**Background**

Growers of sugar beet and vegetables want to spray single weeds, not whole fields, and cannot find people to hoe. A small maker of farm machines will build a driverless, solar-powered weeding robot to order for single growers. It drives along the rows, finds weeds and gives each a small dose of liquid.

**Goals**

- Treat a strip 1.8 m wide at 0.4 m/s, and up to 7000 weeds an hour.
- Recognise weeds from 10 mm across and land each dose within 20 mm.
- Work in rows 400, 450 and 500 mm apart, with all wheels between the rows and crops up to 250 mm high.
- Work 12 hours on a fair summer day from 380 W of solar power and a 24 V system.
- Run at least 6 hours on one filling. The mounting of the liquid store must bear 300 N.

**Constraints**

- Yearly volume: 12.
- Empty mass: at most 150 kg, to spare the soil.
- Slopes up to 10% on soft soil, fully loaded.
- For transport on a flat trailer: at most 2.5 m wide, 2.5 m long and 1.6 m high.
- Rain, dust, mud and spray liquid, all season.
- People may approach from any side. A person in charge must be able to stop it from 200 m; the stop function follows ISO 13849, PL d.
- Parts and work should cost under 20,000 euros a robot.
- The grower changes the row setting and cleans the liquid system with hand tools.
- The maker has machining, sheet-metal, welding and assembly shops. It buys castings, mouldings, printed parts, profiles, rubber, coating, electronics and standard parts from regional suppliers.

## Design

**1. What the field asks**

- Empty the robot may weigh 150 kg. I aim at 130 and size the drives for 160 kg, with liquid and some mud.
- On a 10% slope with a rolling resistance of 0.15, it needs 160 × 9.81 × 0.25 = 392 N.
- 7000 weeds an hour is one every 0.51 s.
- Wheels must stand in the gaps of three row spacings, so both tracks must be adjustable.

**2. Reaching the weeds: two delta arms**

A fixed nozzle bar with 40 mm spots needs 1800 / 40 = 45 valves. It also has to ride above the crop, so it cannot come down to a weed between plants.

A single delta arm must reach 900 mm to each side. With rods tilted 38° sideways they would be 900 / sin 38° = 1460 mm long, more than the 1144 mm from shoulder to soil. It would still have only 0.51 s for each weed.

Two deltas have 1.03 s each. Their centres are 1000 mm apart and each reaches 525 mm to either side, so together they cover 2050 mm. Upper arms are 480 mm and rods 855 mm. The left delta is turned half round and sits 220 mm further forward, so that the inner elbows pass each other.

**3. The roof is the power plant**

Two 190 W modules, 1650 × 1000 mm, lie side by side on a 2200 × 1700 mm frame. The arms and electronics hang in their shade.

The frame is welded from four slotted 6063 beams and 6061 box rails, about 23 kg. The same sections in steel weigh 2.9 times as much, about 67 kg, and would bring the robot to 174 kg.

The battery holds 25.6 V × 20 Ah = 512 Wh, about 3 hours' work. Twelve hours take about 2 kWh, so the modules must supply 1.5 kWh, or four hours at full output.

**4. Wheels between the rows**

Two driven front wheels steer by their speed difference, and two casters follow. Four driven wheels would double the gear motors. Two use 47 of their 50 N m on the slope, so whether two are enough has to be settled with the larger wheels of section 12.

Each leg hangs from two beams by four M8 screws in tapped slot bars, and slides when they are loosened. A thumb screw holds each front leg at its setting meanwhile.

| Rows | Drive track | Caster track |
|---|---|---|
| 400 | 2000 | 1200 |
| 450 | 2250 | 1350 |
| 500 | 2000 | 1000 |

Stop screws end the travel at drive tracks of 1900 and 2250 mm.

**5. Torque, axis by axis**

- **Drive wheels.** 392 N at a radius of 0.238 m is 47 N m a wheel. The motor gives 0.48 N m × 139 × 0.75 = 50 N m, with 80 at peak. At 3000 rpm the robot runs at 0.54 m/s. Box and tank lie at the front, so a wheel bears about 600 N and its outer 6005 bearing 600 × 47 / 24 = 1.2 kN.
- **Shoulders.** Crossing the strip in 0.8 s asks an estimated 4.8 N m. The servo gives 0.26 × 26 × 0.8 = 5.4 N m. At the 15 N m peak, the upper arm sees 15,000 / 611 = 25 MPa at its first screw hole.
- **Elbows and wrists.** These are passive. The strip asks for 38° of tilt, so acetal eyes only 4 mm wide snap over 14 mm balls and allow 56°.
- **Caster swivels.** These are free, on dry polymer bushes. A caster stopped dead puts an estimated 175 MPa into the rear leg, against a yield of 240, so its wall is 4 mm.
- **Mast and row settings.** These are moved by hand and clamped.

Brakes in the wheel drives and servos hold when power is off.

**6. Seeing ahead**

A camera under the roof, 1.2 m up, would need a 74° field for 1.8 m, and the arms would cross its picture. On a mast it looks 20° forward from about 2.26 m. An 11.2 mm sensor behind a 12 mm lens sees 2.25 m across at 2.41 m distance, in 4096 pixels of 0.55 mm. The mast folds back over the gap between the modules.

**7. Dosing**

A 15-litre tank feeds two pumps, each with a 0.1-litre accumulator that steadies the pressure. A valve in each head releases 0.24 ml. From 120 mm, a 20° cone wets 2 × 120 × tan 10° = 42 mm.

**8. Water, heat and cables**

- The drive sits in a bored tube with an O-ring at each end. A rubber plug closes the leg above it, and a membrane lets the room breathe.
- Charger and computer are screwed to the top of the centre box, under a finned heat sink in the modules' shade.
- Wheel cables run inside the front legs and the camera lead inside the mast. Split glands let cables pass with their plugs fitted. Spray hoses are tied along one upper arm and one rod, with free loops at the joints.

**9. Stopping it**

A latching button sits on the box's front. A bought radio stop, rated PL d, has its two contacts in series with the button's two. They cut drives and pumps without the computer.

**10. Making twelve a year**

The cost aim and the volume rule out injection moulds and castings.

- Beams, rails, legs, arms and mast: sawn and drilled profiles; the rear legs are bent.
- Brackets, centre box, straps, mast foot: laser-cut aluminium sheet, folded where needed, with bends that clear the holes or holes drilled afterwards.
- Wheel hubs, shafts, pins, bearing housings, rod eyes: turned. Shoulder cheeks and spray-head platforms: milled.
- Motor caps, board cases, camera hood and carrier: printed in PA12.
- Arm housings: vacuum-formed ASA with 3° draft.
- Bought: modules, battery, gear motors, servos, encoders, wheels, bearings, valves, pumps, tank, camera, computer and radio stop.
- One type of driver board serves the wheels and both arms.

**11. Assembly and service**

1. Weld the frame, brackets, legs and forks; ream the mast pivots in line; bore the motor tubes; coat.
2. Build the drive units and casters, fit them to their legs, and hang the legs from the beams.
3. Build the shoulders on the bench, screw them to the base plates and hang these under the rails. Add housings, rods and heads.
4. Hang the centre box; fit battery and board tray, then cables, tank and hoses.
5. Fit the mast and camera, and the modules last.

The battery comes out downward once the lid and cradle nuts are off. A cock shuts off the tank for cleaning the strainer.

**12. Check against the brief**

- Strip of 1.8 m: met, 2.05 m; the camera sees 2.0 m at its near edge.
- 0.4 m/s: met as drawn, 0.54 m/s; 586 mm wheels keep it at ratios up to 230:1.
- 7000 weeds an hour: to be tested; a full crossing leaves 0.23 s for the dose and any wait for the other arm.
- Weeds from 10 mm: to be tested; 13 pixels at the far edge.
- Within 20 mm: to be tested; estimated at 15. Most of it comes from following a weed for about a metre between camera and arm.
- Row spacings: met; the table's tracks lie within the 1900 to 2250 mm of the drive wheels and the 850 to 1400 mm of the casters, and in 400 mm rows a 110 mm tyre leaves 145 mm to the row's middle.
- Crops of 250 mm: missed. The nozzles work up to 308 mm high, but the motor caps reach 230 mm inward from the wheel's centre, with 195 mm under them. In 400 and 450 mm rows they pass over the next row, and in 500 mm rows 20 mm beside its middle, where they brush the leaves. Before release the drive wheels must grow by at least 2 × (250 − 195) = 110 mm, to 586 mm, and more for what they sink in. That takes at least 392 × 0.293 / 2 = 57 N m a wheel on the slope, so the gearboxes need a higher ratio and rating, at some cost in mass. Whether such a gearbox still goes into the motor tube, 74 mm inside, has to be worked out with the wheels: a wider tube and cap would ask for larger ones again.
- 12 hours on 380 W and 24 V: to be tested.
- Filling: met; 7000 × 0.24 ml is 1.7 l/h, so 15 litres last 8.9 hours.
- 300 N on the tank mounting: to be tested; about 80 N on the most loaded of four M6 screws.
- 150 kg: met as drawn, 130 kg; to be weighed again with the larger wheels, their gearboxes and the bumpers, which have 20 kg to share.
- 10% slope: motor torque to be checked again with the larger wheels and their gearboxes, and for at least 165 kg with liquid if the robot grows to 150; the present ones ask 47 of 50 N m running and an estimated 57 of 80 at the start. Grip to be tested.
- Trailer: met as drawn; 2.36 m wide at the widest track, about 2.1 m long and 1.44 m high folded. That leaves the bumpers 70 mm on each side.
- Weather: to be tested.
- Stop from 200 m, PL d: range and whole chain to be tested, and the chain's level first worked out by ISO 13849 from its structure, failure rates, diagnostics and common causes.
- People from any side: missed. Someone without the transmitter has only the front button, so before release the robot must get stop buttons on both sides and at the rear, and touch-sensitive bumpers before the wheels and, just above the crop, all round, which stop it for someone who presses nothing. Still to be worked out are the way of the buttons' leads past legs and arms into both stop lines, and what carries the bumpers at every row setting. Whether the bumpers do so in time, and ignore leaves and clods, has to be tested.
- Hand tools for row setting and cleaning: met; a 6 mm hexagon key fits the legs' M8 screws and a 12 mm spanner the nozzles, while cock, strainer and tank cap turn by hand.
- Cost: not costed; parts and work must be priced against the 20,000 euros before release. The shared driver board, stock profiles and absence of injection moulds serve it.

Two more hazards stay open. The arms can reach each other, and in an extreme pose a rod meets the head's cover about 3° before the shoulder's stop. The controller must keep out of both: before each move it has to work out where both arms will be, let one wait where less than 20 mm would stay between them, and refuse a pose that brings a rod within 3 mm of its head's cover. This software isn't in the model yet; it has to be written and tried on both arms first.

The model still has the smaller drive wheels and their present gearboxes, and lacks the bumpers and the stop buttons on both sides and at the rear.

design.py (build123d, millimetres) builds the pieces and their assembly, and ends with product, the parts list, where each made piece names the folder of its shop programs. Part 1 of 5:

FILE: design.py
"""Solar-powered weeding robot: a roof of two modules on two driven wheels and two casters, with two delta arms that spray single weeds."""

import math

from build123d import *

# x points to the robot's right, y forward, z up.

# ---- Roof
ROOF_W, ROOF_L, ROOF_UNDER, BEAM = 2200, 1700, 1225, 50
ROOF_TOP = ROOF_UNDER + BEAM
RAIL_W, RAIL_WALL, SIDE_RAIL_WALL = 30, 2, 3  # the drives' peak torque gives 60 MPa at the rails' welds, which bear 115
BEAM_L, BEAM_WALL = ROOF_W - 2 * RAIL_W, 2.2
END_BEAM_Y, CROSS_BEAM_Y = (ROOF_L - BEAM) / 2, 560
INNER_RAIL_L, REAR_RAIL_L = 2 * CROSS_BEAM_Y - BEAM, END_BEAM_Y - CROSS_BEAM_Y - BEAM
SLOT_W, SLOT_LIP, SLOT_ROOM_W, SLOT_DEEP = 10.3, 4.5, 20.3, 13.5  # slot 10 of the 45 series
SLOT_WINDOW, SLOT_DRAIN, SLOT_DRAIN_X = (208, 20, 4), 6, (230, 1030)  # the slot bars go in by the window, and rain leaves the upper slot by the drains
WEEP, WEEP_X = 8, (215, 1058)  # in the floor of both troughs of the void, clear of the box and of the legs at every setting
MODULE_W, MODULE_L, MODULE_H, MODULE_GAP = 1000, 1650, 25, 100
MODULE_RIM, MODULE_WALL, MODULE_LIP, MODULE_BED, LAMINATE, CELLS = 10, 2, 1.5, 0.5, 4, (6, 10)
JUNCTION_AT = (0, 420)
CLAMP_W, CLAMP_FOOT, CLAMP_T, CLAMP_SCREW, CLAMP_SEAT, CLAMP_HEEL = 30, 20, 3, 9, 6, 1

# ---- Leg brackets: origin on the leg's axis at the roof's underside
BRACKET_T, BRACKET_R, BRACKET_H, TOP_PLATE_T = 5, 7.5, 395, 8
EDGE_BREAK = 0.3  # on the cut edges that a hand meets, where a piece is too long to be tumbled
LEG_BOLT_Z = (-195, -370)
KNEE = (-192, -185)
KNEE_HOLE = (-174, -184)
STRUT_W, STRUT_FOOT_H, STRUT_ANGLE = 28, 80, 30
TOP_PLATE_IN, TOP_PLATE_OUT, TOP_PLATE_EDGE = -195, 35, 18
HANGER_X = (0, -170)
KNOB_X, KNOB, KNOB_COLLAR = -45, (22, 5), (13, 22)  # a thumb screw holds a front leg at its setting while the hanger screws are loose: head and collar, across and high
SLOT_BAR_W, SLOT_BAR_T, SLOT_BAR_PAST = 19, 8, 14
LEG_CORNER = BRACKET_R  # the legs nest in their brackets' bends
LEG_PLAY = 1.2  # between leg and strut, for four coats of powder, the tube's tolerance and the pull of the welds
FRONT_LEG, FRONT_LEG_WALL, FRONT_LEG_X, AXLE_Y = 50, 3, 890, 603
REAR_LEG, REAR_LEG_WALL, REAR_LEG_X, REAR_LEG_Y = 40, 4, 500, -752  # a caster stopped at full speed gives 1030 N and 175 MPa at the lower bolt, against 240
LEG_TOP = ROOF_UNDER - TOP_PLATE_T
# Each bracket: its leg's size, and the slot lines behind and ahead of the leg.
FRONT = (FRONT_LEG, CROSS_BEAM_Y - AXLE_Y, END_BEAM_Y - AXLE_Y)
REAR = (REAR_LEG, -END_BEAM_Y - REAR_LEG_Y, -CROSS_BEAM_Y - REAR_LEG_Y)
# Tracks of 1900 to 2250 and 850 to 1400 serve rows of 350 to 700; at 850 the two casters swing past each other with 45 to spare.
FRONT_SETTING, REAR_SETTING = (-50, 125), (-75, 200)
LEG_CABLE_HOLE, LEG_CABLE_Y = 30, 6  # passes the motor cable's plugs
LEG_SLEEVE, STAY_SLEEVE, SLEEVE_PLAY = (12, 1.5), (9, 1.3), 0.2  # outside and wall of the sleeves that keep bolts from crushing a tube

# ---- Drive unit: z runs outward along the axle from the leg's axis
TRACK, TYRE_D, TYRE_W, LUG_H, LUGS = 2000, 476, 110, 15, 18  # 4.00-10 tractor tread
BEAD_D, RIM_D, RIM_W, RIM_T = 254, 278, 76, 2.5
WHEEL_Z = TRACK / 2 - FRONT_LEG_X
MOTOR_TUBE_D, MOTOR_TUBE_WALL, MOTOR_TUBE_Z = 80, 3, (-90, 75)
CAP_D, CAP_Z, CAP_SCREW_Z = 86, (-120, -75), -85
GEAR_FACE, GEAR_PCD, GEAR_SHAFT, GEAR_KEY, WHEEL_RATIO = 50, 60, 16, 5, 139
HUB_BEARING = (25, 47, 12)  # 6005
HUB_BEARING_Z, SEAL_Z, SEAL = (57, 81), 95, (30, 47, 7)
HOUSING_END, HOUSING_SCREW_Z, GEAR_SCREW_SEAT, GEAR_SCREW_RING = 102, 65, 91, (5.2, 8.5, 1)
# Each end of the tube is bored in two steps, so that its O-ring passes the screw holes untouched and is then squeezed by 22%.
TUBE_MOUTH, TUBE_LAND, TUBE_LEAD_IN = 75.6, 74.5, 30
TUBE_BORES = {1: (MOTOR_TUBE_Z[1], 16, 26), -1: (MOTOR_TUBE_Z[0], 8, 18)}  # outboard and inboard: the end, and the depths of mouth and land
O_RING, O_GROOVE_D, O_GROOVE_W, O_RING_Z = 2.5, 70.6, 3.3, {1: 54, -1: -77}  # ISO 3601, 70 x 2.5
HOUSING_SPIGOT, HOUSING_NOSE, HOUSING_STEP_Z = TUBE_MOUTH - 0.06, TUBE_LAND - 0.1, 59.5
CAP_SPIGOT, CAP_NECK, CAP_BORE, CAP_SPIGOT_Z, CAP_FLOOR = TUBE_LAND - 0.4, 72.5, 66, (-82, -73), 3
# A plug shuts the leg above the motor's connectors; rain leaves by the weep hole over it, and the sealed room breathes through a membrane. Heights over the axle
LEG_PLUG_Z, LEG_PLUG_T, LEG_PLUG_TIGHT, LEG_WEEP, LEG_VENT_Z, LEG_VENT = 120, 12, 0.5, 6, 90, (6, 0.75)
HUB_FLANGE_D, HUB_FLANGE_Z, HUB_PILOT, HUB_END, HUB_RELIEF = 104, (104, 114), 44, 118, (22, 96)
WHEEL_PCD, DISC_T = 80, 4

# ---- Caster: origin on the soil under the swivel
CASTER_D, CASTER_W, CASTER_BEAD, CASTER_RIM_D, CASTER_RIM_W, SPOKES = 400, 100, 202, 230, 62, 20  # 4.00-8
TRAIL = 200
SIPES, SIPE, SIPE_AT, SIPE_LEAN = 48, (14, 4, 4), (189, 34), 50  # cuts across both shoulders of the tread
REAR_FOOT_Z, REAR_HEAD, REAR_FOOT, REAR_SLANT, REAR_BEND_R = 376, 396, 80, 7.5, 400
REAR_SLANT_L = (LEG_TOP - REAR_FOOT_Z - REAR_HEAD - REAR_FOOT - 2 * REAR_BEND_R * math.sin(math.radians(REAR_SLANT))) / math.cos(math.radians(REAR_SLANT))
REAR_OFFSET = 2 * REAR_BEND_R * (1 - math.cos(math.radians(REAR_SLANT))) + REAR_SLANT_L * math.sin(math.radians(REAR_SLANT))
SWIVEL_BUSH, SWIVEL_BUSH_FLANGE, SWIVEL_END_PLAY = (25, 28, 21), (35, 1.5), 0.2  # a clod at 2 g presses them with 8 MPa
REAR_FOOT_BORE, BLOCK_H, BLOCK_FLANGE, BLOCK_BORE, BLOCK_SCREW_Z = 36, 74, 4, 26, 39
BLOCK = REAR_FOOT_BORE - 0.1
BLOCK_Z = REAR_FOOT_Z - BLOCK_FLANGE
FORK_T, FORK_R, FORK_W, CROWN_Z, CROWN_Y, FORK_CHIN_Z, FORK_EYE_R = 6, 8, 116, 362, (-50, 22), 318, 19
STEM_SPIGOT, STEM_COLLAR, STEM_CENTRE = SWIVEL_BUSH[0] - 0.3, 33, 4
CASTER_BEARING, CASTER_HUB = (20, 42, 12), 70  # 6004
SPACER_D = 26

# ---- Delta arms: each shoulder has x outward, y along its axis and z up
ARM_X, ARM_Y = 500, {"right": -135, "left": 85}
ARM_TURN = {"right": 90, "left": 270}  # the left delta is turned half round, so that the inner elbows pass each other
HEAD_AT = {"right": (306, -104, 306), "left": (-175, -275, 151)}
SHOULDER_R, SHOULDER_Z, UPPER_ARM, ROD_L, ROD_SPAN, WRIST_R = 165, 1144, 480, 855, 102, 55
# Below level. The stops touch at 4 degrees up and give 1.8 more; the nearest screw head of the roof is at 6.8.
SHOULDER_RANGE = (-3, 85)  # each head reaches 525 to either side, with its rods tilted 38 degrees
BASE_D, BASE_T, BASE_RING, BASE_CENTRE, BASE_SPOKE = 484, 8, 34, 100, 84
BASE_BOLT = (165, 150)
BOWL_H, BOWL_WALL, BOWL_DRAFT, BOWL_CROWN, BOWL_CORNER = 142, 2, 3, 24, 30
BOWL_R, BOWL_RIM_GAP = BASE_D / 2 + 0.6, 0.6
BOWL_SLOT_W, BOWL_SLOT_R, BOWL_SLOT_START, BOWL_SLOT_TILT = 44, 9, 140, 45
BOWL_LUG, BOWL_LUG_SCREW_X, BOWL_SCREW_DROP, BOWL_SCREW_HOLE, BOWL_DRAIN = (28, 16, 20), -20, 18, 5.5, 8  # lugs and drain
CASE_X, CASE_W, CASE_H, CASE_WALL, CASE_CORNER = (-105, 83), 116, 72, 2.5, 10  # the driver board's sealed case inside the housing
CASE_FLANGE, CASE_FLANGE_T, CASE_LID_T, CASE_RIB, CASE_GAP, CASE_GASKET = 9, 10, 3, 6, 2, (4, 3)
CASE_EAR, CASE_EAR_T, CASE_BOSS, CASE_GLAND_Z, CASE_VENT = (45, 74), 4, (8, 12), 38, (55, 0)
CHEEK_T, CHEEK_GAP, CHEEK_R = 12, 38, 30
CHEEK_TOP = ROOF_UNDER - BASE_T - SHOULDER_Z
CHEEK_SCREW_X, CHEEK_DOWEL_X = (-18, 24), 3
SMALL_BEARING, BEARING_FLOAT = (20, 32, 7), 0.3  # 6804: tight on the shaft, sliding in the cheeks, and free to float at the encoder
SERVO_PCD, SERVO_SPIGOT, SERVO_SHAFT, SERVO_KEY, SERVO_RATIO = 44, 28, 12, 4, 26
SERVO_FACE = CHEEK_GAP / 2 + CHEEK_T
SHAFT_D, SHAFT_RELIEF, SHAFT_KEYED, SHAFT_PIN_Y, SHAFT_SET_Y = 23, 16.5, 3, -6, 11
SHAFT_END = CHEEK_GAP / 2 + SMALL_BEARING[2]
ARM_W, ARM_H, ARM_WALL, ARM_START, ARM_PAST = 35, 15, 1.5, 44, 12
TONGUE_W, TONGUE_H, TONGUE_END, TONGUE_SCREW_X = 31.6, 11.6, 100, (58, 86)
ARM_HUB_D, TIP_L, TIP_SCREW_X = 38, 42, (-11, -24)
STOP_R, STOP_D, STOP_PIN_D, STOP_SPARE = 34, 14, 10, 1
STOP_LEAD = math.degrees(math.asin((TONGUE_H + STOP_D) / 2 / STOP_R)) + STOP_SPARE
STOPS = [(STOP_R * math.cos(a), -STOP_R * math.sin(a)) for a in map(math.radians, (SHOULDER_RANGE[0] - STOP_LEAD, SHOULDER_RANGE[1] + STOP_LEAD))]
# An eye tilts 56 degrees on its ball. The strip asks 38, and any pose between the shoulders' stops 53, or 55.5 with their rubber pressed in.
PIN_D, BALL_D, BALL_W, BALL_NECK, BALL_BORE, BALL_PLAY = 8, 14, 16, 4.5, 3.1, 0.12
PIN_L, PIN_SEAT = ROD_SPAN - BALL_W, 3.6  # a set screw's cone draws the seat, and with it the pin, to the middle
EYE_D, EYE_W, EYE_SHANK, EYE_BLEND, EYE_LEAD_IN, ROD_STUD = 19, 4, 30, 8, 0.3, 20
ROD_D, ROD_BORE, INSERT_L, INSERT_FLANGE = 10, 8, 18, 2
PLATFORM_T, PLATFORM_LUG_H, PLATFORM_LUG_W, PLATFORM_LUG_L = 4, 16, 28, 14
PLATFORM_TOP = PLATFORM_T - PLATFORM_LUG_H / 2
COVER_W, COVER_H, COVER_CORNER, COVER_WALL, COVER_SCREW_Y = 76, 60, 24, 1.6, 31
VALVE_H, NOZZLE_L = 44, 34

# ---- Centre box: origin in the middle of its top
BOX_W, BOX_L, BOX_H, SHEET, SHEET_R = 400, 305, 114, 2, 2
BOX_Y = (CROSS_BEAM_Y + END_BEAM_Y) / 2
BOX_SPAN = END_BEAM_Y - CROSS_BEAM_Y
BOX_SCREW_X, LID_H, LID_PLAY, LID_SCREW = 168, 30, 3, (182, 140)
LID_PILLAR_H = BOX_H - 2 * SHEET  # the screws draw the lid up on to four pillars, which set the gasket's squeeze
GASKET_T, GASKET_W, GASKET_PAST, GASKET_SQUEEZE = 8, 10, 2.5, 2.6  # the gasket reaches past the walls on both sides
VENTS = ((-128, -70), (70, -70))
GLAND_Y, GLAND_Z, CAMERA_GLAND_X = -118, -45, -55
DISPLAY, DISPLAY_Z, BUTTON_AT, SWITCH_AT = (126, 32), -34, (0, -52), (-135, -48)
BATTERY, BATTERY_AT = (190, 150, 92), (-92, 0)
POST, POST_H, POST_HOUSING, POST_COVER = 12, 4, 12, (13, 2)  # the covers lie flush in the terminals' housings
FUSE_HOLDER, POST_TERMINAL = (34, 56), (22, 36)
CRADLE_W, CRADLE_L, CRADLE_H, CRADLE_FLANGE, CRADLE_STUD = 184, 165, 99, 20, (70, 93.5)
# The tray carries both boards, with all plugs and fuses toward the lid.
TRAY, TRAY_AT, TRAY_PILLAR, PILLAR_H = (154, 222), (105, 15), (70, 105), 40
# Charger and computer give their 28 W through their bases and the box's top to a heat sink between the beams, in the modules' shade.
# Sink and shell shed 4 to 5.5 W/K: the bases run about 12 K over the air outside, and the air round the battery 7 to 10 K.
UNITS = {"Charger": ((110, 92, 36), (TRAY_AT[0], -50)), "Computer": ((110, 92, 34), (TRAY_AT[0], 50))}
UNIT_FLANGE, UNIT_SCREW = (134, 56, 2), (61, 20)
SINK, SINK_BASE, SINK_FIN, SINK_FINS = (180, 160, 40), 10, 2.5, 17
BATTERY_SCREW_EDGE = 12
RESISTOR, RESISTOR_AT, RESISTOR_STUD, RESISTOR_TAB = (84, 40, 15), (100, -50), 49, (112, 2)
RECEIVER, RECEIVER_AT, RECEIVER_STUD, RECEIVER_TAB = (100, 30, 60), (-30, -120), 62, (136, 2)  # the radio stop's, between display and battery
RECEIVER_LEAD_X, RECEIVER_SMA_X, SMA = 40, -20, (6.35, 8)
BOARD, BOARD_T, BOARD_HOLE, STANDOFF_H = (150, 96), 1.6, (69, 42), 12
MAIN_BOARD_AT, WHEEL_BOARD_AT = (0, 50), (0, -50)
# Sockets on the boards: their middles, as seen from the parts' side.
DRIVER_SOCKETS = {"supply": (-64, -14), "bus": (-68, 17), "valve": (66, 16), "motor 1": (-40, -38), "motor 2": (0, -38), "motor 3": (40, -38),
                  "sensors 1": (-40, 41), "sensors 2": (0, 41), "sensors 3": (40, 41)}
MAIN_SOCKETS = {"battery": (-64, -2), "charger": (-64, -29), "stop": (-67, 22), "drives 1": (26, -36), "drives 2": (40, -36), "drives 3": (54, -36), "resistor": (16.5, -39),
                "pump 1": (-42, -39), "pump 2": (-12, -39), "pressure 1": (-55, 39), "pressure 2": (58, 39), "computer": (66, -18), "display": (66, 4), "aerial": (66, 26), "level": (46, 41),
                "bus 1": (-40, 41), "bus 2": (-20, 41), "bus 3": (0, 41), "radio stop": (-29, 33.5)}
PUMP_Y, PUMP_Z, PUMP_SCREW_PITCH = 60, -48, 60
# Both accumulators lie on the box's top. Each stores 19 ml a bar, so a shot of 0.24 ml takes 0.013 bar
ACCUMULATOR_AT, ACCUMULATOR_D, ACCUMULATOR_L, ACCUMULATOR_AXIS = {"right": (-140, -35), "left": (-140, 35)}, 50, 100, 28
ACCUMULATOR_PORT, ACCUMULATOR_FEET, SENSOR_L = (17, 12), ((-22, -20), (22, 20)), 40  # a hose port's offset and length

# ---- Tank, aerial
TANK, TANK_X, TANK_UNDER, TANK_WAIST, TANK_WALL = (385, 208, 206), 450, 1066, 3, 2  # 15 litres; the bay for a second one, on the left, is empty
STRAP_W, STRAP_T, STRAP_X = 25, 3, (-100, 90)
STRAP_L, STRAP_H = TANK[1] - 2 * TANK_WAIST + 2 * STRAP_T, ROOF_UNDER - TANK_UNDER - TANK_WAIST + STRAP_T
AERIAL_X, AERIAL_L = 305, 345
STOP_AERIAL_X, STOP_AERIAL_L = -290, 80  # under the front beam, beside the box

# ---- Mast: origin on its hinge line
MAST, MAST_WALL, MAST_Y, MAST_FOLD = 25, 2, 840, 90
FOOT_T, FOOT_W, FOOT_H, FOOT_END, BUFFER_H, BUFFER_Y = 3, 45, 26, -580, 20, -566  # the foot between the modules, with its slot and buffer
HINGE_H = FOOT_T + BUFFER_H + MAST / 2
MAST_Z = (-15, 1030)
MAST_CABLE_Z, SIDE_STAY_Z, REAR_STAY_Z = 215, 150, 180
MAST_CABLE_HOLE, MAST_TIE_Z = 15, 70  # the hole lies above the stays' sleeves, and passes the USB and SMA plugs
SIDE_STAY_W, SIDE_STAY_X, SIDE_STAY_R, SIDE_STAY_TAB, LUG_T = 16, -185, 16, 20, 10
STAY_W, STAY_T, STAY_HOLE, SLIDER_Y, SLIDER_H = 22, 8, 6.3, -320, 16
SLIDER_Z = SLIDER_H - HINGE_H
STAY_L = math.hypot(SLIDER_Y, REAR_STAY_Z - SLIDER_Z)
SLIDER_END = -REAR_STAY_Z - math.sqrt(STAY_L**2 - SLIDER_Z**2) - 1
BUSH_D, PIVOT_D, PIVOT_PLAY = 12, 8, 0.03  # hinge and lug are reamed for shoulder screws; the play moves the aim by under 2 on the soil
HOOD_Z, HOOD_WALL, SLEEVE_Z = 940, 2, -50
HOOD_ROWS = ((0, 12, 126, 45), (40, 2, 118, 49), (80, -8, 100, 46), (115, -14, 74, 37), (138, -11, 48, 24), (150, 4, 22, 7))  # height, back, front, half width
HOOD_SCREW_Z = (-30, 60)
CARRIER_T, CARRIER_SCREWS, WINDOW_Y, WINDOW_D = 4, ((-37, 66), (37, 66), (0, 116)), 80, 44
CAMERA, CAMERA_TILT, CAMERA_SEAT, CAMERA_SCREWS = 29, 20, 42, (8, 22)
SHELF_Z, ANTENNA_Y, GROUND_PLANE_D = 100, 49, 60  # 31 behind the camera, for its plug and the way to pull it
CAMERA_PIXELS, LENS_FOCAL, LENS_D, LENS_L = (4096, 3000), 12, 28, 34  # the long side lies across the rows and spans the strip of both arms; C-mount
CAMERA_L, CAMERA_PLUG, CAMERA_PLUG_X, USB_SHELL, USB_GRIP = 30, (22, 10, 15), -5, (8.3, 2.5, 6.5), 0.06  # USB Type-C

# ---- Hoses and leads
HOSE, OVERFLOW_HOSE, LEAD, WIRE = 6, 16, 3, 4
TRUNK, WHEEL_CABLE, SERVO_CABLE, SOLAR_CABLE, MAST_CABLE = 10, 9, 6.5, 6, 7.5  # 2 x 2.5 + 5 x 0.5; 3 x 1.5 + 8 x 0.25; 3 x 0.75 + 7 x 0.14; 2 x 1.5; USB and coax in a sleeve
POWER_PAIR, PHASES, SIGNALS = 6.5, 5.5, 4.5  # their cores where the sheath is stripped
# The glands are split, and close round cables whose plugs have passed the hole. Each way: its place in the insert, and its cable
BIG_GLAND, SMALL_GLAND, GLAND_H = (40, 46), (25, 30), 24  # thread, across flats
SIDE_WAYS = {"trunk": (7, -7, TRUNK), "wheel": (-7, 7, WHEEL_CABLE), "solar": (6, 8.5, SOLAR_CABLE), "pump": (-11.5, -3, WIRE)}
LEFT_WAYS = {**SIDE_WAYS, "pressure 1": (-4, -11, LEAD), "pressure 2": (12, 2, LEAD), "stop aerial": (-3, -2.5, LEAD)}
RIGHT_WAYS = {**{name: (-u, v, d) for name, (u, v, d) in SIDE_WAYS.items()}, "level": (4, -11, WIRE), "aerial": (-12, 2, LEAD)}
CASE_WAYS = {"trunk": (0, 0, TRUNK), "valve": (0, -11, LEAD), "motor 1": (0, 11, SERVO_CABLE), "motor 2": (11, 0, SERVO_CABLE), "motor 3": (-11, 0, SERVO_CABLE),
             "encoder 1": (8, 8, LEAD), "encoder 2": (8, -8, LEAD), "encoder 3": (-8, 8, LEAD)}
CAMERA_WAYS = {"camera": (2.5, 0, WIRE), "antenna": (-2.5, 0, LEAD)}
ARM_TIES, ROD_TIES = (170, 380), (140, 350, 560)
WRIST_SLACK = 330  # free hose between the last tie and the head
RAIL_TIES = {"right": (340, 200), "left": (400, -135)}

# ---- Standard parts
SEAT_TIGHT, SEAT_PLAY, JOURNAL_TIGHT = 0.02, 0.01, 0.01  # tight bearing seats are N7, sliding ones H7, and journals are ground to k5
PITCH = {3: 0.5, 4: 0.7, 5: 0.8, 6: 1, 8: 1.25, 10: 1.5}
CLEAR = {3: 3.4, 4: 4.5, 5: 5.5, 6: 6.6, 8: 9, 10: 11}
CAP_HEAD = {3: (5.5, 2.5), 4: (7, 3), 5: (8.5, 4), 6: (10, 5), 8: (13, 6)}  # head, key
BUTTON_HEAD = {3: (5.7, 1.65, 2), 4: (7.6, 2.2, 2.5), 5: (9.5, 2.75, 3), 6: (10.5, 3.3, 4), 8: (14, 4.4, 5)}  # head, height, key
HEXAGON = {4: (7, 2.8, 3.2), 6: (10, 4, 5.2), 8: (13, 5.3, 6.8), 10: (16, 6.4, 8.4)}  # across flats, bolt head, nut
SUNK_HEAD = 2.24
WASHER = {5: (5.3, 10, 1), 6: (6.4, 12, 1.6), 8: (8.4, 16, 1.6), 10: (10.5, 20, 2)}  # bore, outside, thickness
SEALING_WASHER, LARGE_WASHER = {4: (4.1, 9, 1.5), 6: (6.1, 14, 2)}, (4.3, 12, 1)
RIVET_NUT = {4: (6, 6.9, 10, 4.5, 4.7), 6: (9, 9.9, 13.9, 6.5, 7.2)}  # hole, head, length, thread, neck
STANDOFF_D, GLAND_HOLE = 4.2, 12.3
UP = (Align.CENTER, Align.CENTER, Align.MIN)
DOWN = (Align.CENTER, Align.CENTER, Align.MAX)
SIDES = {"right": 1, "left": -1}


# ================================================================ Sketch and hole helpers
def polar(r, angle):
    return r * math.cos(math.radians(angle)), r * math.sin(math.radians(angle))


def corners(points):
    """(start, middle, end) of each corner of a closed outline. A third number rounds the corner, or chamfers it if negative."""
    out = []
    for before, point, after in zip(points[-1:] + points[:-1], points, points[1:] + points[:1]):
        here, size = Vector(*point[:2]), point[2] if len(point) > 2 else 0
        back, on = (Vector(*before[:2]) - here).normalized(), (Vector(*after[:2]) - here).normalized()
        half = math.acos(max(-1, min(1, back.dot(on)))) / 2
        reach = size / math.tan(half) if size > 0 else -size
        middle = here + (back + on).normalized() * (size / math.sin(half) - size) if size > 0 else None
        out.append((here + back * reach, middle, here + on * reach))
    return out


def outline(points):
    """A face from a closed outline with rounded or chamfered corners."""
    turns, edges = corners(list(points)), []
    for (start, middle, end), following in zip(turns, turns[1:] + turns[:1]):
        if (end - start).length > 1e-6:
            edges.append(Edge.make_line(start, end) if middle is None else Edge.make_three_point_arc(start, middle, end))
        if (following[0] - end).length > 1e-6:
            edges.append(Edge.make_line(end, following[0]))
    face = Face(Wire(edges))
    return face if face.normal_at().Z > 0 else -face


def bent_section(points, thickness, radius):
    """The section of sheet that is bent at each inner point; the metal lies left of the line."""
    path, near, far = [Vector(*p) for p in points], [], []
    ways = [(b - a).normalized() for a, b in zip(path, path[1:])]
    for k, point in enumerate(path):
        before, after = ways[max(k - 1, 0)], ways[min(k, len(ways) - 1)]
        shift = Vector(-before.Y - after.Y, before.X + after.X) * (thickness / (1 + before.dot(after)))
        turn = before.cross(after).Z
        radii = (0, 0) if abs(turn) < 1e-9 else (radius + thickness, radius) if turn > 0 else (radius, radius + thickness)
        near.append((point.X, point.Y, radii[0]))
        far.append((point.X + shift.X, point.Y + shift.Y, radii[1]))
    return outline(near + far[::-1])


def turned(profile):
    """Revolves an outline of (radius, z) about z."""
    with BuildPart() as part:
        with BuildSketch(Plane.XZ):
            add(outline(profile))
        revolve(axis=Axis.Z)
    return part.part


def ring(bore, outside, start, end):
    return turned([(bore / 2, start), (outside / 2, start), (outside / 2, end), (bore / 2, end)])


def tube_section(width, height, wall, corner=0):
    with BuildSketch() as section:
        for inset, mode in ((0, Mode.ADD), (wall, Mode.SUBTRACT)):
            if corner > inset:
                RectangleRounded(width - 2 * inset, height - 2 * inset, corner - inset, mode=mode)
            else:
                Rectangle(width - 2 * inset, height - 2 * inset, mode=mode)
    return section.sketch


def drilled(at, along, d, depth, **more):
    """A hole to its full diameter over depth; "ream" finishes it and "countersink" opens its mouth."""
    return dict(at=list(at), along=list(along), d=d, depth=depth, **more)


def tapped(at, along, size, depth):
    """A thread over depth, in a hole drilled two pitches deeper."""
    return drilled(at, along, round(size - PITCH[size], 1), depth + 2 * PITCH[size], tap=size, tap_depth=depth)


def for_rivet_nut(at, along, size):
    """Through one wall of a tube, countersunk so that the nut's head lies flush."""
    hole, head = RIVET_NUT[size][:2]
    return drilled(at, along, hole, 4, countersink=head)


def cut_holes(holes):
    """Takes the holes out of the piece being built, each with the drill's point."""
    for hole in holes:
        r, depth = hole.get("ream", hole["d"]) / 2, hole["depth"]
        mouth = [(r, 0)]
        if "tap" in hole:
            mouth = [(hole["tap"] / 2, 0), (hole["tap"] / 2, hole["tap_depth"]), (r, hole["tap_depth"])]
        if "countersink" in hole:
            mouth = [(hole["countersink"] / 2, 0), (r, hole["countersink"] / 2 - r)]
        add(Plane(hole["at"], z_dir=hole["along"]) * turned([(0, 0), *mouth, (r, depth), (0, depth + 0.6 * r)]), mode=Mode.SUBTRACT)


def radial(r, angle, z):
    """A point on a cylinder about z, and the way from it to the axis."""
    return (*polar(r, angle), z), (*polar(-1, angle), 0)


def grid(x, y, about=(0, 0)):
    return [(about[0] + i * x, about[1] + j * y) for i in (-1, 1) for j in (-1, 1)]


# ================================================================ Roof
def beam_outlines():
    """The beam's section: its outside with a T-slot above and below, and its void."""
    half, wall = BEAM / 2, BEAM_WALL
    mouth, room, lip, floor = SLOT_W / 2, SLOT_ROOM_W / 2, half - SLOT_LIP, half - SLOT_DEEP
    outside = [(half, -half), (half, half), (mouth, half), (mouth, lip), (room, lip), (room, floor), (-room, floor), (-room, lip), (-mouth, lip), (-mouth, half)]
    outside = outside[1:] + [(-half, half)]
    void = [(half - wall, half - wall), (room + wall, half - wall), (room + wall, floor - wall), (-room - wall, floor - wall), (-room - wall, half - wall), (wall - half, half - wall)]
    return [points + [(-u, -v) for u, v in points] for points in (outside, void)]


BEAM_DRAINS = [drilled((s * x, 0, BEAM / 2 - SLOT_DEEP), (0, 0, -1), SLOT_DRAIN, BEAM - 2 * SLOT_DEEP + 1) for x in SLOT_DRAIN_X for s in (-1, 1)]
BEAM_DRAINS += [drilled((*p, -BEAM / 2), (0, 0, 1), WEEP, BEAM_WALL + 1, countersink=WEEP + 2 * EDGE_BREAK) for x in WEEP_X for p in grid(x, (BEAM + SLOT_ROOM_W) / 4)]


def make_beam():
    outside, void = beam_outlines()
    with BuildPart() as beam:
        with BuildSketch(Plane.YZ):
            add(outline(outside))
            add(outline(void), mode=Mode.SUBTRACT)
        extrude(amount=BEAM_L / 2, both=True)
        with BuildSketch(Plane.XY.offset(-BEAM / 2)):
            RectangleRounded(*SLOT_WINDOW)
        extrude(amount=SLOT_LIP, mode=Mode.SUBTRACT)
        with BuildSketch(Plane.XY.offset(-BEAM / 2)):
            RectangleRounded(*SLOT_WINDOW)
            offset(amount=EDGE_BREAK)
        extrude(amount=EDGE_BREAK, taper=45, mode=Mode.SUBTRACT)
        cut_holes(BEAM_DRAINS)
    return beam.part


def make_side_rail():
    with BuildPart() as rail:
        extrude(Plane.XZ * tube_section(RAIL_W, BEAM, SIDE_RAIL_WALL), amount=ROOF_L / 2, both=True)
    return rail.part


REAR_RAIL_VENT = [drilled((0, 0, -BEAM / 2), (0, 0, 1), 4, RAIL_WALL + 1)]


def make_rear_rail():
    """Carries an inner rail on to the rear beam."""
    with BuildPart() as rail:
        extrude(Plane.XZ * tube_section(RAIL_W, BEAM, RAIL_WALL), amount=REAR_RAIL_L / 2, both=True)
        cut_holes(REAR_RAIL_VENT)
    return rail.part


def rail_holes(side):
    return [for_rivet_nut((0, ARM_Y[side] + way * BASE_BOLT[0], -BEAM / 2), (0, 0, 1), 6) for way in (-1, 1)]


def inner_rail(side):
    with BuildPart() as rail:
        extrude(Plane.XZ * tube_section(RAIL_W, BEAM, RAIL_WALL), amount=INNER_RAIL_L / 2, both=True)
        cut_holes(rail_holes(side))
    return rail.part


def make_right_inner_rail():
    return inner_rail("right")


def make_left_inner_rail():
    return inner_rail("left")


# ================================================================ Legs
def brushed(blank, thickness):
    """A laser-cut blank with its outline and windows broken on both faces of the sheet."""
    across = lambda edge: abs(edge.length - thickness) < 0.001
    with BuildPart() as piece:
        add(blank)
        cut_faces = [face for face in piece.faces() if sum(map(across, face.edges())) >= 2 and face.area < thickness * face.outer_wire().length / 2]
        chamfer([edge for face in cut_faces for edge in face.edges() if not across(edge)], EDGE_BREAK)
    return piece.part


def bracket_blank(leg, behind, ahead, side):
    """A lattice behind the leg, folded round its outer corner into a cheek with a strut."""
    half, top, foot = leg / 2, -TOP_PLATE_T, -BRACKET_H
    fold, column, toe, crotch = half - BRACKET_R, -half - 15, half + 48, STRUT_FOOT_H - BRACKET_H
    strut_at_crotch = toe + (ahead - 5 - toe) * STRUT_FOOT_H / (top - foot) - STRUT_W
    with BuildPart() as bracket:
        with BuildSketch(Plane.XZ.offset(half)):
            add(outline([(fold, top), (fold, foot), (-50, foot, 4), (-50, foot + 23, 10), (*KNEE, 20), (KNEE[0] + 17, top), (KNEE[0] + 44, top),
                         (KNEE[0] + 32, KNEE[1] + 17, 10), (column, KNEE[1] + 17, 10), (column, top)]))
            add(outline([(column, KNEE[1] - 7, 8), (KNEE[0] + 38, KNEE[1] - 7, 8), (column, foot + 53, 8)]), mode=Mode.SUBTRACT)
            with Locations(KNEE_HOLE):
                Circle(CLEAR[8] / 2, mode=Mode.SUBTRACT)
        extrude(amount=BRACKET_T)
        with BuildSketch(Plane.XY.offset(foot)):
            add(bent_section([(half, -fold), (half, -half), (fold, -half)], BRACKET_T, BRACKET_R))
        extrude(amount=top - foot)
        with BuildSketch(Plane.YZ.offset(half)):
            add(outline([(-fold, top), (-fold, foot), (toe, foot, 4), (ahead - 5, top), (ahead - 5 - STRUT_W, top), (strut_at_crotch, crotch, 10), (half + 22, crotch, 10), (half + 22, top)]))
        extrude(amount=BRACKET_T)
        if side == "left":
            mirror(about=Plane.YZ, mode=Mode.REPLACE)
    return bracket.part


def bracket_holes(leg):
    """They lie close to the bend, and are drilled after it."""
    return [drilled((0, -leg / 2 - BRACKET_T, z), (0, 1, 0), CLEAR[8], BRACKET_T + 1) for z in LEG_BOLT_Z]


def leg_bracket(leg, behind, ahead, side):
    with BuildPart() as bracket:
        add(brushed(bracket_blank(leg, behind, ahead, side), BRACKET_T))
        cut_holes(bracket_holes(leg))
    return bracket.part


def strut_blank(leg, behind, ahead, side):
    """A foot beside the leg's inner face, bent to reach forward and inward to the top plate."""
    half, foot = leg / 2, -BRACKET_H
    knee, lead = Vector(-half - LEG_PLAY, half + 6), BRACKET_R + BRACKET_T
    way = Vector(*polar(1, 90 + STRUT_ANGLE))
    reach = (ahead - 5 - knee.Y) / way.Y
    with BuildPart() as strut:
        with BuildSketch(Plane.XY.offset(foot)):
            add(bent_section([(knee.X, -half), tuple(knee)[:2], tuple(knee + way * lead)[:2]], BRACKET_T, BRACKET_R))
        extrude(amount=STRUT_FOOT_H)
        with BuildSketch(Plane(knee, x_dir=way, z_dir=(way.Y, -way.X, 0))):
            add(outline([(lead, foot), (lead + 20, foot, 4), (reach, -TOP_PLATE_T), (reach - 1.5 * STRUT_W, -TOP_PLATE_T), (lead + 10, foot + STRUT_FOOT_H, 6), (lead, foot + STRUT_FOOT_H)]))
        extrude(amount=-BRACKET_T)
        if side == "left":
            mirror(about=Plane.YZ, mode=Mode.REPLACE)
    return strut.part


def make_right_front_bracket():
    return leg_bracket(*FRONT, "right")


def make_left_front_bracket():
    return leg_bracket(*FRONT, "left")


def make_right_rear_bracket():
    return leg_bracket(*REAR, "right")


def make_left_rear_bracket():
    return leg_bracket(*REAR, "left")


def make_right_front_strut():
    return brushed(strut_blank(*FRONT, "right"), BRACKET_T)


def make_left_front_strut():
    return brushed(strut_blank(*FRONT, "left"), BRACKET_T)


def make_right_rear_strut():
    return brushed(strut_blank(*REAR, "right"), BRACKET_T)


def make_left_rear_strut():
    return brushed(strut_blank(*REAR, "left"), BRACKET_T)


def top_plate_blank(leg, behind, ahead, driven):
    """Hangs in the slots of two beams; turned over, it serves the left leg."""
    back, front = behind - TOP_PLATE_EDGE, ahead + TOP_PLATE_EDGE
    with BuildPart() as plate:
        with BuildSketch():
            add(outline([(TOP_PLATE_IN, back, 6), (TOP_PLATE_OUT, back, 6), (TOP_PLATE_OUT, front, 6), (TOP_PLATE_IN, front, 6),
                         (TOP_PLATE_IN, ahead - 45, 10), (-60, leg / 2 + 20, 30), (-60, 0, 10), (TOP_PLATE_IN, 0, 6)]))
            add(outline([(0, leg / 2 + 30, 10), (0, ahead - 25, 10), (-85, ahead - 25, 10)]), mode=Mode.SUBTRACT)
            with Locations(*[(x, y) for x in HANGER_X for y in (behind, ahead)]):
                Circle(CLEAR[8] / 2, mode=Mode.SUBTRACT)
            if driven:
                with Locations((0, LEG_CABLE_Y)):
                    Circle(LEG_CABLE_HOLE / 2, mode=Mode.SUBTRACT)
                with Locations((KNOB_X, ahead)):
                    Circle(CLEAR[8] / 2, mode=Mode.SUBTRACT)
        extrude(amount=TOP_PLATE_T / 2, both=True)
    return plate.part


def make_front_top_plate():
    return brushed(top_plate_blank(*FRONT, True), TOP_PLATE_T)


def make_rear_top_plate():
    return brushed(top_plate_blank(*REAR, False), TOP_PLATE_T)


SLOT_BAR_PITCH = HANGER_X[0] - HANGER_X[1]
SLOT_BAR_HOLES = [tapped((SLOT_BAR_PITCH / 2 + x, 0, 0), (0, 0, -1), 8, SLOT_BAR_T + 2.5) for x in (*HANGER_X, KNOB_X)]


def slot_bar_blank():
    with BuildPart() as blank:
        with BuildSketch():
            RectangleRounded(SLOT_BAR_PITCH + 2 * SLOT_BAR_PAST, SLOT_BAR_W, 3)
        extrude(amount=-SLOT_BAR_T)
    return blank.part


def make_slot_bar():
    """Slides in a beam's slot, where two hanger screws draw it against the lips."""
    with BuildPart() as bar:
        add(slot_bar_blank())
        cut_holes(SLOT_BAR_HOLES)
    return bar.part


def leg_holes(leg):
    return [drilled((0, s * leg / 2, z), (0, -s, 0), d, 5) for s, d in ((-1, LEG_SLEEVE[0] + SLEEVE_PLAY), (1, CLEAR[8])) for z in LEG_BOLT_Z]


def crush_sleeve(outside, wall, length):
    """Passes one wall of a tube and stands on the inside of the other, at z = 0."""
    return ring(outside - 2 * wall, outside, 0, length)


FRONT_SLEEVE_L, REAR_SLEEVE_L = FRONT_LEG - FRONT_LEG_WALL, REAR_LEG - REAR_LEG_WALL


def make_front_leg_sleeve():
    return crush_sleeve(*LEG_SLEEVE, FRONT_SLEEVE_L)


def make_rear_leg_sleeve():
    return crush_sleeve(*LEG_SLEEVE, REAR_SLEEVE_L)


def on_front_leg(z):
    """A point on the leg's front face, so far over the axle."""
    return 0, FRONT_LEG / 2, TYRE_D / 2 - ROOF_UNDER + z


FRONT_LEG_HOLES = [*leg_holes(FRONT_LEG), drilled(on_front_leg(LEG_PLUG_Z + LEG_PLUG_T + LEG_WEEP / 2), (0, -1, 0), LEG_WEEP, 5),
                   drilled(on_front_leg(LEG_VENT_Z), (0, -1, 0), LEG_VENT[0] - LEG_VENT[1], 7, tap=LEG_VENT[0], tap_depth=5, pitch=LEG_VENT[1])]


def make_leg_plug():
    """Goes on the cable before its plugs, and is pushed down the leg in wet sealant."""
    size = FRONT_LEG - 2 * FRONT_LEG_WALL + LEG_PLUG_TIGHT
    with BuildPart() as plug:
        with BuildSketch():
            RectangleRounded(size, size, LEG_CORNER - FRONT_LEG_WALL)
            Circle((WHEEL_CABLE - LEG_PLUG_TIGHT) / 2, mode=Mode.SUBTRACT)
        extrude(amount=LEG_PLUG_T)
    return plug.part


def make_front_leg():
    axle = TYRE_D / 2 - ROOF_UNDER
    with BuildPart() as leg:
        extrude(Plane.XY.offset(axle) * tube_section(FRONT_LEG, FRONT_LEG, FRONT_LEG_WALL, LEG_CORNER), amount=-axle - TOP_PLATE_T)
        with BuildSketch(Plane.YZ):  # saddle for the motor tube
            with Locations((0, axle)):
                Circle(MOTOR_TUBE_D / 2)
        extrude(amount=FRONT_LEG, both=True, mode=Mode.SUBTRACT)
        cut_holes(FRONT_LEG_HOLES)
    return leg.part


REAR_FOOT_HOLES = [drilled((0, -REAR_OFFSET, REAR_FOOT_Z - ROOF_UNDER), (0, 0, 1), REAR_FOOT_BORE, BLOCK_H + 2),
                   *[drilled((s * REAR_LEG / 2, -REAR_OFFSET, BLOCK_Z + BLOCK_SCREW_Z - ROOF_UNDER), (-s, 0, 0), CLEAR[5], 4) for s in (-1, 1)]]


def make_rear_leg():
    """Upright in its bracket and round the swivel, slanting back between them."""
    lead = REAR_BEND_R * math.tan(math.radians(REAR_SLANT / 2))
    foot = REAR_FOOT_Z - ROOF_UNDER
    with BuildPart() as leg:
        with BuildLine(Plane.YZ) as path:
            FilletPolyline((0, -TOP_PLATE_T), (0, -TOP_PLATE_T - REAR_HEAD - lead), (-REAR_OFFSET, foot + REAR_FOOT + lead), (-REAR_OFFSET, foot), radius=REAR_BEND_R)
        sweep(Plane.XY.offset(-TOP_PLATE_T) * tube_section(REAR_LEG, REAR_LEG, REAR_LEG_WALL, LEG_CORNER), path=path.wire())
        cut_holes(leg_holes(REAR_LEG) + REAR_FOOT_HOLES)
    return leg.part


# ================================================================ Drive unit
GEAR_SCREW_ANGLES, HOUSING_SCREW_ANGLES, CAP_SCREW_ANGLES = (0, 90, 180, 270), (45, 135, 225, 315), (0, 180)
WHEEL_BOLTS = [polar(WHEEL_PCD / 2, a) for a in HOUSING_SCREW_ANGLES]
GEAR_SCREWS = [polar(GEAR_PCD / 2, a) for a in GEAR_SCREW_ANGLES]
MOTOR_TUBE_HOLES = [drilled(*radial(MOTOR_TUBE_D / 2, 90, 0), LEG_CABLE_HOLE, 9),
                    *[drilled(*radial(MOTOR_TUBE_D / 2, a, HOUSING_SCREW_Z), CLEAR[6], 5) for a in HOUSING_SCREW_ANGLES],
                    *[tapped(*radial(MOTOR_TUBE_D / 2, a, CAP_SCREW_Z), 3, 5) for a in CAP_SCREW_ANGLES]]


def make_motor_tube():
    with BuildPart() as tube:
        add(ring(MOTOR_TUBE_D - 2 * MOTOR_TUBE_WALL, MOTOR_TUBE_D, *MOTOR_TUBE_Z))
        cone = (TUBE_MOUTH - TUBE_LAND) / 2 / math.tan(math.radians(TUBE_LEAD_IN))
        for s, (end, mouth, land) in TUBE_BORES.items():  # bored once the tube is welded to its leg
            steps = [(0, 0), (TUBE_MOUTH, 0), (TUBE_MOUTH, mouth), (TUBE_LAND, mouth + cone), (TUBE_LAND, land), (0, land)]
            add(turned([(d / 2, end - s * depth) for d, depth in steps]), mode=Mode.SUBTRACT)
        cut_holes(MOTOR_TUBE_HOLES)
    return tube.part


HOUSING_SEAT, HOUSING_LAND = (HUB_BEARING[1] - SEAT_TIGHT) / 2, 20.5

HOUSING_PROFILE = [(HOUSING_SEAT, GEAR_FACE, -0.5), (HOUSING_NOSE / 2, GEAR_FACE, -0.5), (HOUSING_NOSE / 2, HOUSING_STEP_Z), (HOUSING_SPIGOT / 2, HOUSING_STEP_Z + 1),
                   (HOUSING_SPIGOT / 2, MOTOR_TUBE_Z[1]), (MOTOR_TUBE_D / 2, MOTOR_TUBE_Z[1]),
                   (MOTOR_TUBE_D / 2, HOUSING_END, -1), (HOUSING_SEAT, HOUSING_END, -1), (HOUSING_SEAT, HUB_BEARING_Z[1]), (HOUSING_LAND, HUB_BEARING_Z[1]),
                   (HOUSING_LAND, HUB_BEARING_Z[0] + HUB_BEARING[2]), (HOUSING_SEAT, HUB_BEARING_Z[0] + HUB_BEARING[2])]
HOUSING_HOLES = [tapped(*radial(HOUSING_SPIGOT / 2, a, HOUSING_SCREW_Z), 6, 9.5) for a in HOUSING_SCREW_ANGLES]
HOUSING_COUNTERBORE = 9
O_GROOVES = {s: (z - O_GROOVE_W / 2, z + O_GROOVE_W / 2) for s, z in O_RING_Z.items()}


def make_bearing_housing():
    with BuildPart() as housing:
        add(turned(HOUSING_PROFILE))
        add(ring(O_GROOVE_D, TUBE_MOUTH, *O_GROOVES[1]), mode=Mode.SUBTRACT)
        with Locations(*[(*p, HOUSING_END) for p in GEAR_SCREWS]):
            CounterBoreHole(CLEAR[5] / 2, HOUSING_COUNTERBORE / 2, HOUSING_END - GEAR_SCREW_SEAT)
        cut_holes(HOUSING_HOLES)
    return housing.part


HUB_START, HUB_SHOULDER = GEAR_FACE + 3.5, HUB_BEARING_Z[1] + HUB_BEARING[2]
HUB_JOURNAL = HUB_BEARING[0] + JOURNAL_TIGHT
HUB_PROFILE = [(GEAR_SHAFT / 2, HUB_START, -0.5), (HUB_JOURNAL / 2, HUB_START, -0.5), (HUB_JOURNAL / 2, HUB_SHOULDER), (SEAL[0] / 2, HUB_SHOULDER, -1), (SEAL[0] / 2, HUB_FLANGE_Z[0]),
               (HUB_FLANGE_D / 2, HUB_FLANGE_Z[0], -1), (HUB_FLANGE_D / 2, HUB_FLANGE_Z[1], -1), (HUB_PILOT / 2, HUB_FLANGE_Z[1]), (HUB_PILOT / 2, HUB_END, -1),
               (HUB_RELIEF[0] / 2, HUB_END, -0.5), (HUB_RELIEF[0] / 2, HUB_RELIEF[1]), (GEAR_SHAFT / 2, HUB_RELIEF[1])]
HUB_GROOVE = (23.9, HUB_BEARING_Z[0] - 1.3, HUB_BEARING_Z[0])  # DIN 471, 25 x 1.2
HUB_KEYWAY = GEAR_SHAFT / 2 + 2.3  # DIN 6885
HUB_HOLES = [*[tapped((*p, HUB_FLANGE_Z[1]), (0, 0, -1), 10, 13) for p in WHEEL_BOLTS], *[drilled((*p, HUB_FLANGE_Z[1]), (0, 0, -1), 10, 11) for p in GEAR_SCREWS]]


def make_wheel_hub():
    with BuildPart() as hub:
        add(turned(HUB_PROFILE))
        add(ring(HUB_GROOVE[0], SEAL[0], *HUB_GROOVE[1:]), mode=Mode.SUBTRACT)
        with Locations((HUB_KEYWAY / 2, 0, HUB_START)):
            Box(HUB_KEYWAY, GEAR_KEY, HUB_RELIEF[1] - HUB_START, align=UP, mode=Mode.SUBTRACT)
        cut_holes(HUB_HOLES)  # wheel bolts, and ways for the key to the gearbox screws
    return hub.part


def make_motor_cap():
    bore = MOTOR_TUBE_D / 2 + 0.2
    with BuildPart() as cap:
        add(turned([(0, CAP_Z[0]), (CAP_D / 2, CAP_Z[0], 5), (CAP_D / 2, CAP_Z[1]), (bore, CAP_Z[1], -0.8), (bore, MOTOR_TUBE_Z[0]), (CAP_NECK / 2, MOTOR_TUBE_Z[0]),
                    (CAP_NECK / 2, CAP_SPIGOT_Z[0]), (CAP_SPIGOT / 2, CAP_SPIGOT_Z[0]), (CAP_SPIGOT / 2, CAP_SPIGOT_Z[1], -0.8), (CAP_BORE / 2, CAP_SPIGOT_Z[1], -0.8),
                    (CAP_BORE / 2, MOTOR_TUBE_Z[0] - 2), (bore - 2, MOTOR_TUBE_Z[0] - 7), (bore - 2, CAP_Z[0] + CAP_FLOOR, 3), (0, CAP_Z[0] + CAP_FLOOR)]))
        add(ring(O_GROOVE_D, TUBE_MOUTH, *O_GROOVES[-1]), mode=Mode.SUBTRACT)
        cut_holes([drilled(*radial(CAP_D / 2, a, CAP_SCREW_Z), CLEAR[3], 5) for a in CAP_SCREW_ANGLES])
    return cap.part


# ================================================================ Caster
BLOCK_HOLES = [tapped((s * BLOCK / 2, 0, BLOCK_SCREW_Z), (-s, 0, 0), 5, 7.5) for s in (-1, 1)]


def make_swivel_block():
    """Carries both swivel bushes inside the leg's foot"""
    with BuildPart() as block:
        with BuildSketch():
            RectangleRounded(REAR_LEG, REAR_LEG, LEG_CORNER)
        extrude(amount=BLOCK_FLANGE)
        with BuildSketch():
            Circle(BLOCK / 2)
        extrude(amount=BLOCK_H)
        chamfer(block.edges().group_by(Axis.Z)[-1], 0.5)
        seat, depth = SWIVEL_BUSH[1] / 2, SWIVEL_BUSH[2]
        add(turned([(0, 0), (seat + 0.5, 0), (seat, 0.5), (seat, depth), (BLOCK_BORE / 2, depth), (BLOCK_BORE / 2, BLOCK_H - depth), (seat, BLOCK_H - depth),
                    (seat, BLOCK_H - 0.5), (seat + 0.5, BLOCK_H), (0, BLOCK_H)]), mode=Mode.SUBTRACT)
        cut_holes(BLOCK_HOLES)
    return block.part


STEM_JOURNAL, STEM_SHOULDER = SWIVEL_BUSH[0] - 0.06, BLOCK_Z - SWIVEL_BUSH_FLANGE[1]
STEM_CLIP_Z = BLOCK_Z + BLOCK_H + SWIVEL_BUSH_FLANGE[1] + SWIVEL_END_PLAY
STEM_Z = (CROWN_Z - FORK_T - 4, BLOCK_Z + BLOCK_H + 7)
STEM_PROFILE = [(0, STEM_Z[0]), (STEM_SPIGOT / 2, STEM_Z[0], -0.5), (STEM_SPIGOT / 2, CROWN_Z), (STEM_COLLAR / 2, CROWN_Z), (STEM_COLLAR / 2, STEM_SHOULDER),
                (STEM_JOURNAL / 2, STEM_SHOULDER), (STEM_JOURNAL / 2, STEM_Z[1], -1), (STEM_CENTRE / 2, STEM_Z[1]), (0, STEM_Z[1] - STEM_CENTRE / 2)]
STEM_GROOVE = (HUB_GROOVE[0], STEM_CLIP_Z, STEM_CLIP_Z + 1.3)  # DIN 471, 25 x 1.2


def make_caster_stem():
    with BuildPart() as stem:
        add(turned(STEM_PROFILE))
        add(ring(STEM_GROOVE[0], STEM_COLLAR, *STEM_GROOVE[1:]), mode=Mode.SUBTRACT)
    return stem.part


def make_caster_fork():
    half, under, axle = FORK_W / 2, CROWN_Z - FORK_T, Vector(-TRAIL, CASTER_D / 2)
    fold = under - FORK_R
    way = (axle - Vector(0, FORK_CHIN_Z + 25)).normalized()
    tips = [axle + way * FORK_EYE_R + Vector(way.Y, -way.X) * s * FORK_EYE_R for s in (1, -1)]
    with BuildPart() as fork:
        with BuildSketch(Plane.XZ.offset(-CROWN_Y[0])):
            add(bent_section([(-half, fold), (-half, under), (half, under), (half, fold)], FORK_T, FORK_R))
        extrude(amount=CROWN_Y[0] - CROWN_Y[1])
        with BuildSketch(Plane.YZ.offset(half), Plane.YZ.offset(-half - FORK_T)):
            add(outline([(CROWN_Y[1], fold), (CROWN_Y[0], fold), (CROWN_Y[0], fold - 14, 10), (tips[0].X, tips[0].Y, FORK_EYE_R - 3), (tips[1].X, tips[1].Y, FORK_EYE_R - 3), (CROWN_Y[1], FORK_CHIN_Z, 20)]))
            with Locations(axle):
                Circle(CLEAR[8] / 2, mode=Mode.SUBTRACT)
        extrude(amount=FORK_T)
        with Locations((0, 0, under)):
            Cylinder(SWIVEL_BUSH[0] / 2, FORK_T, align=UP, mode=Mode.SUBTRACT)
    return fork.part


def end_threads(length, size, depth):
    return [tapped((0, 0, s * length / 2), (0, 0, -s), size, depth) for s in (1, -1)]


AXLE_PROFILE = [(0, -FORK_W / 2), (CASTER_BEARING[0] / 2 - 0.025, -FORK_W / 2, -1), (CASTER_BEARING[0] / 2 - 0.025, FORK_W / 2, -1), (0, FORK_W / 2)]
AXLE_HOLES = end_threads(FORK_W, 8, 18)


def make_caster_axle():
    with BuildPart() as axle:
        add(turned(AXLE_PROFILE))
        cut_holes(AXLE_HOLES)
    return axle.part


def spacer_profile(length):
    bore = CASTER_BEARING[0] / 2 + 0.15
    return [(bore, 0, -0.3), (SPACER_D / 2, 0, -0.3), (SPACER_D / 2, length, -0.3), (bore, length, -0.3)]


SIDE_SPACER_L, HUB_SPACER_L = (FORK_W - CASTER_HUB) / 2, CASTER_HUB - 2 * CASTER_BEARING[2]


def make_side_spacer():
    with BuildPart() as spacer:
        add(turned(spacer_profile(SIDE_SPACER_L)))
    return spacer.part


def make_hub_spacer():
    with BuildPart() as spacer:
        add(turned(spacer_profile(HUB_SPACER_L)))
    return spacer.part


# ================================================================ Delta arms
ARM_ANGLES = (0, 120, 240)
BOWL_SCREW_ANGLES = [a + b for a in ARM_ANGLES for b in (-25, 25)]
SMALL_SEAT, SMALL_JOURNAL = SMALL_BEARING[1] + SEAT_PLAY, SMALL_BEARING[0] + JOURNAL_TIGHT
BOWL_LEAN = math.tan(math.radians(BOWL_DRAFT))
BOWL_LUG_R = BOWL_R + (BASE_T - BOWL_SCREW_DROP) * BOWL_LEAN - 0.2  # where the lugs' faces meet the housing's screws
BOWL_LUG_SCREWS = [polar(BOWL_LUG_R + BOWL_LUG_SCREW_X, a) for a in BOWL_SCREW_ANGLES]


def on_cheeks(xs):
    """Points on the base plate over all six cheeks."""
    return [tuple(Vector(SHOULDER_R + x, s * (CHEEK_GAP + CHEEK_T) / 2).rotate(Axis.Z, a))[:2] for a in ARM_ANGLES for s in (-1, 1) for x in xs]


BASE_HOLES = [*[drilled((*p, 0), (0, 0, -1), CLEAR[6], BASE_T + 1, countersink=6 * SUNK_HEAD + 0.1) for p in on_cheeks(CHEEK_SCREW_X) + BOWL_LUG_SCREWS],
              *[drilled((*p, 0), (0, 0, -1), 3.8, BASE_T + 2, ream=4.03) for p in on_cheeks([CHEEK_DOWEL_X])],
              *[drilled((*p, 0), (0, 0, -1), CLEAR[6], BASE_T + 1) for p in grid(*BASE_BOLT)],
              *[tapped((*p, 0), (0, 0, -1), 4, BASE_T + 1.5) for p in grid(*CASE_EAR)]]


def base_plate_sketch():
    with BuildSketch() as windows:
        Circle(BASE_D / 2 - BASE_RING)
        Circle(BASE_CENTRE, mode=Mode.SUBTRACT)
        with PolarLocations(BASE_D / 4, len(ARM_ANGLES)):
            Rectangle(BASE_D / 2, BASE_SPOKE, mode=Mode.SUBTRACT)
        fillet(windows.vertices(), 15)
    with BuildSketch() as plate:
        Circle(BASE_D / 2)
        add(windows.sketch, mode=Mode.SUBTRACT)
    return plate.sketch


def make_base_plate():
    with BuildPart() as plate:
        extrude(base_plate_sketch(), amount=-BASE_T)
        cut_holes(BASE_HOLES)
    return plate.part


def bowl_body(wall):
    """The housing's inside, or with wall its outside; the rim lies on z = 0 and the dome hangs below."""
    top = BOWL_R + BASE_T * BOWL_LEAN + wall / math.cos(math.radians(BOWL_DRAFT))
    dome = (BOWL_R**2 + BOWL_CROWN**2) / (2 * BOWL_CROWN)
    with BuildPart() as body:
        with BuildSketch(Plane.XZ) as section:
            Polygon((0, 0), (0, -2 * BOWL_H), (top - 2 * BOWL_H * BOWL_LEAN, -2 * BOWL_H), (top, 0), align=None)
            with Locations((0, dome - BOWL_H)):
                Circle(dome + wall, mode=Mode.INTERSECT)
            fillet([v for v in section.vertices() if v.X > 1 and v.Y < -1], BOWL_CORNER + wall)
        revolve(axis=Axis.Z)
    return body.part


def bowl_screw(angle, out):
    """A place on the line of a housing screw, so far outside its lug, with z square to the wall."""
    return Rot(0, 0, angle) * Pos(BOWL_LUG_R, 0, -BOWL_SCREW_DROP) * Rot(0, 90 + BOWL_DRAFT, 0) * Pos(0, 0, out)


# The holes are wide, and the screws have large washers, since the plastic moves more with the weather than the plate.
BOWL_HOLES = [drilled(bowl_screw(a, 4).position, bowl_screw(a, 3).position - bowl_screw(a, 4).position, BOWL_SCREW_HOLE, 8) for a in BOWL_SCREW_ANGLES]
BOWL_DRAIN_HOLE = drilled((0, 0, -BOWL_H - 4), (0, 0, 1), BOWL_DRAIN, 8)
BOWL_SLOT_L = 230


def bowl_slot_plane(angle):
    """Square to the cutter that opens an arm's slot; its x runs along the slot from the inner end."""
    out, down = Vector(*polar(1, angle)), Vector(0, 0, -1)
    along, lift = polar(1, BOWL_SLOT_TILT)
    return Plane(out * BOWL_SLOT_START + down * BOWL_H, x_dir=out * along - down * lift, z_dir=out * lift + down * along)


def make_arm_housing():
    with BuildPart() as housing:
        add(bowl_body(BOWL_WALL))
        add(bowl_body(0), mode=Mode.SUBTRACT)
        split(bisect_by=Plane.XY.offset(-BOWL_RIM_GAP), keep=Keep.BOTTOM)
        with BuildSketch(*[bowl_slot_plane(a) for a in ARM_ANGLES]):
            with Locations((BOWL_SLOT_L / 2, 0)):
                RectangleRounded(BOWL_SLOT_L, BOWL_SLOT_W, BOWL_SLOT_R)
        extrude(amount=80, both=True, mode=Mode.SUBTRACT)
        cut_holes([*BOWL_HOLES, BOWL_DRAIN_HOLE])
    return housing.part


BOWL_LUG_HOLES = [tapped((0, 0, 0), (-math.cos(math.radians(BOWL_DRAFT)), 0, math.sin(math.radians(BOWL_DRAFT))), 4, 9), tapped((BOWL_LUG_SCREW_X, 0, BOWL_LUG[2] / 2), (0, 0, -1), 6, 14)]


def make_housing_lug():
    """Hangs under the base plate's rim; its outer face leans as the housing's wall does."""
    length, width, height = BOWL_LUG
    with BuildPart() as lug:
        with BuildSketch(Plane.XZ):
            add(outline([(-length, -height / 2), (-height / 2 * BOWL_LEAN, -height / 2), (height / 2 * BOWL_LEAN, height / 2), (-length, height / 2)]))
        extrude(amount=width / 2, both=True)
        cut_holes(BOWL_LUG_HOLES)
    return lug.part


# The case is drawn upside down: the side that lies on the base plate is on z = 0.
CASE_MIDDLE, CASE_L = sum(CASE_X) / 2, CASE_X[1] - CASE_X[0]
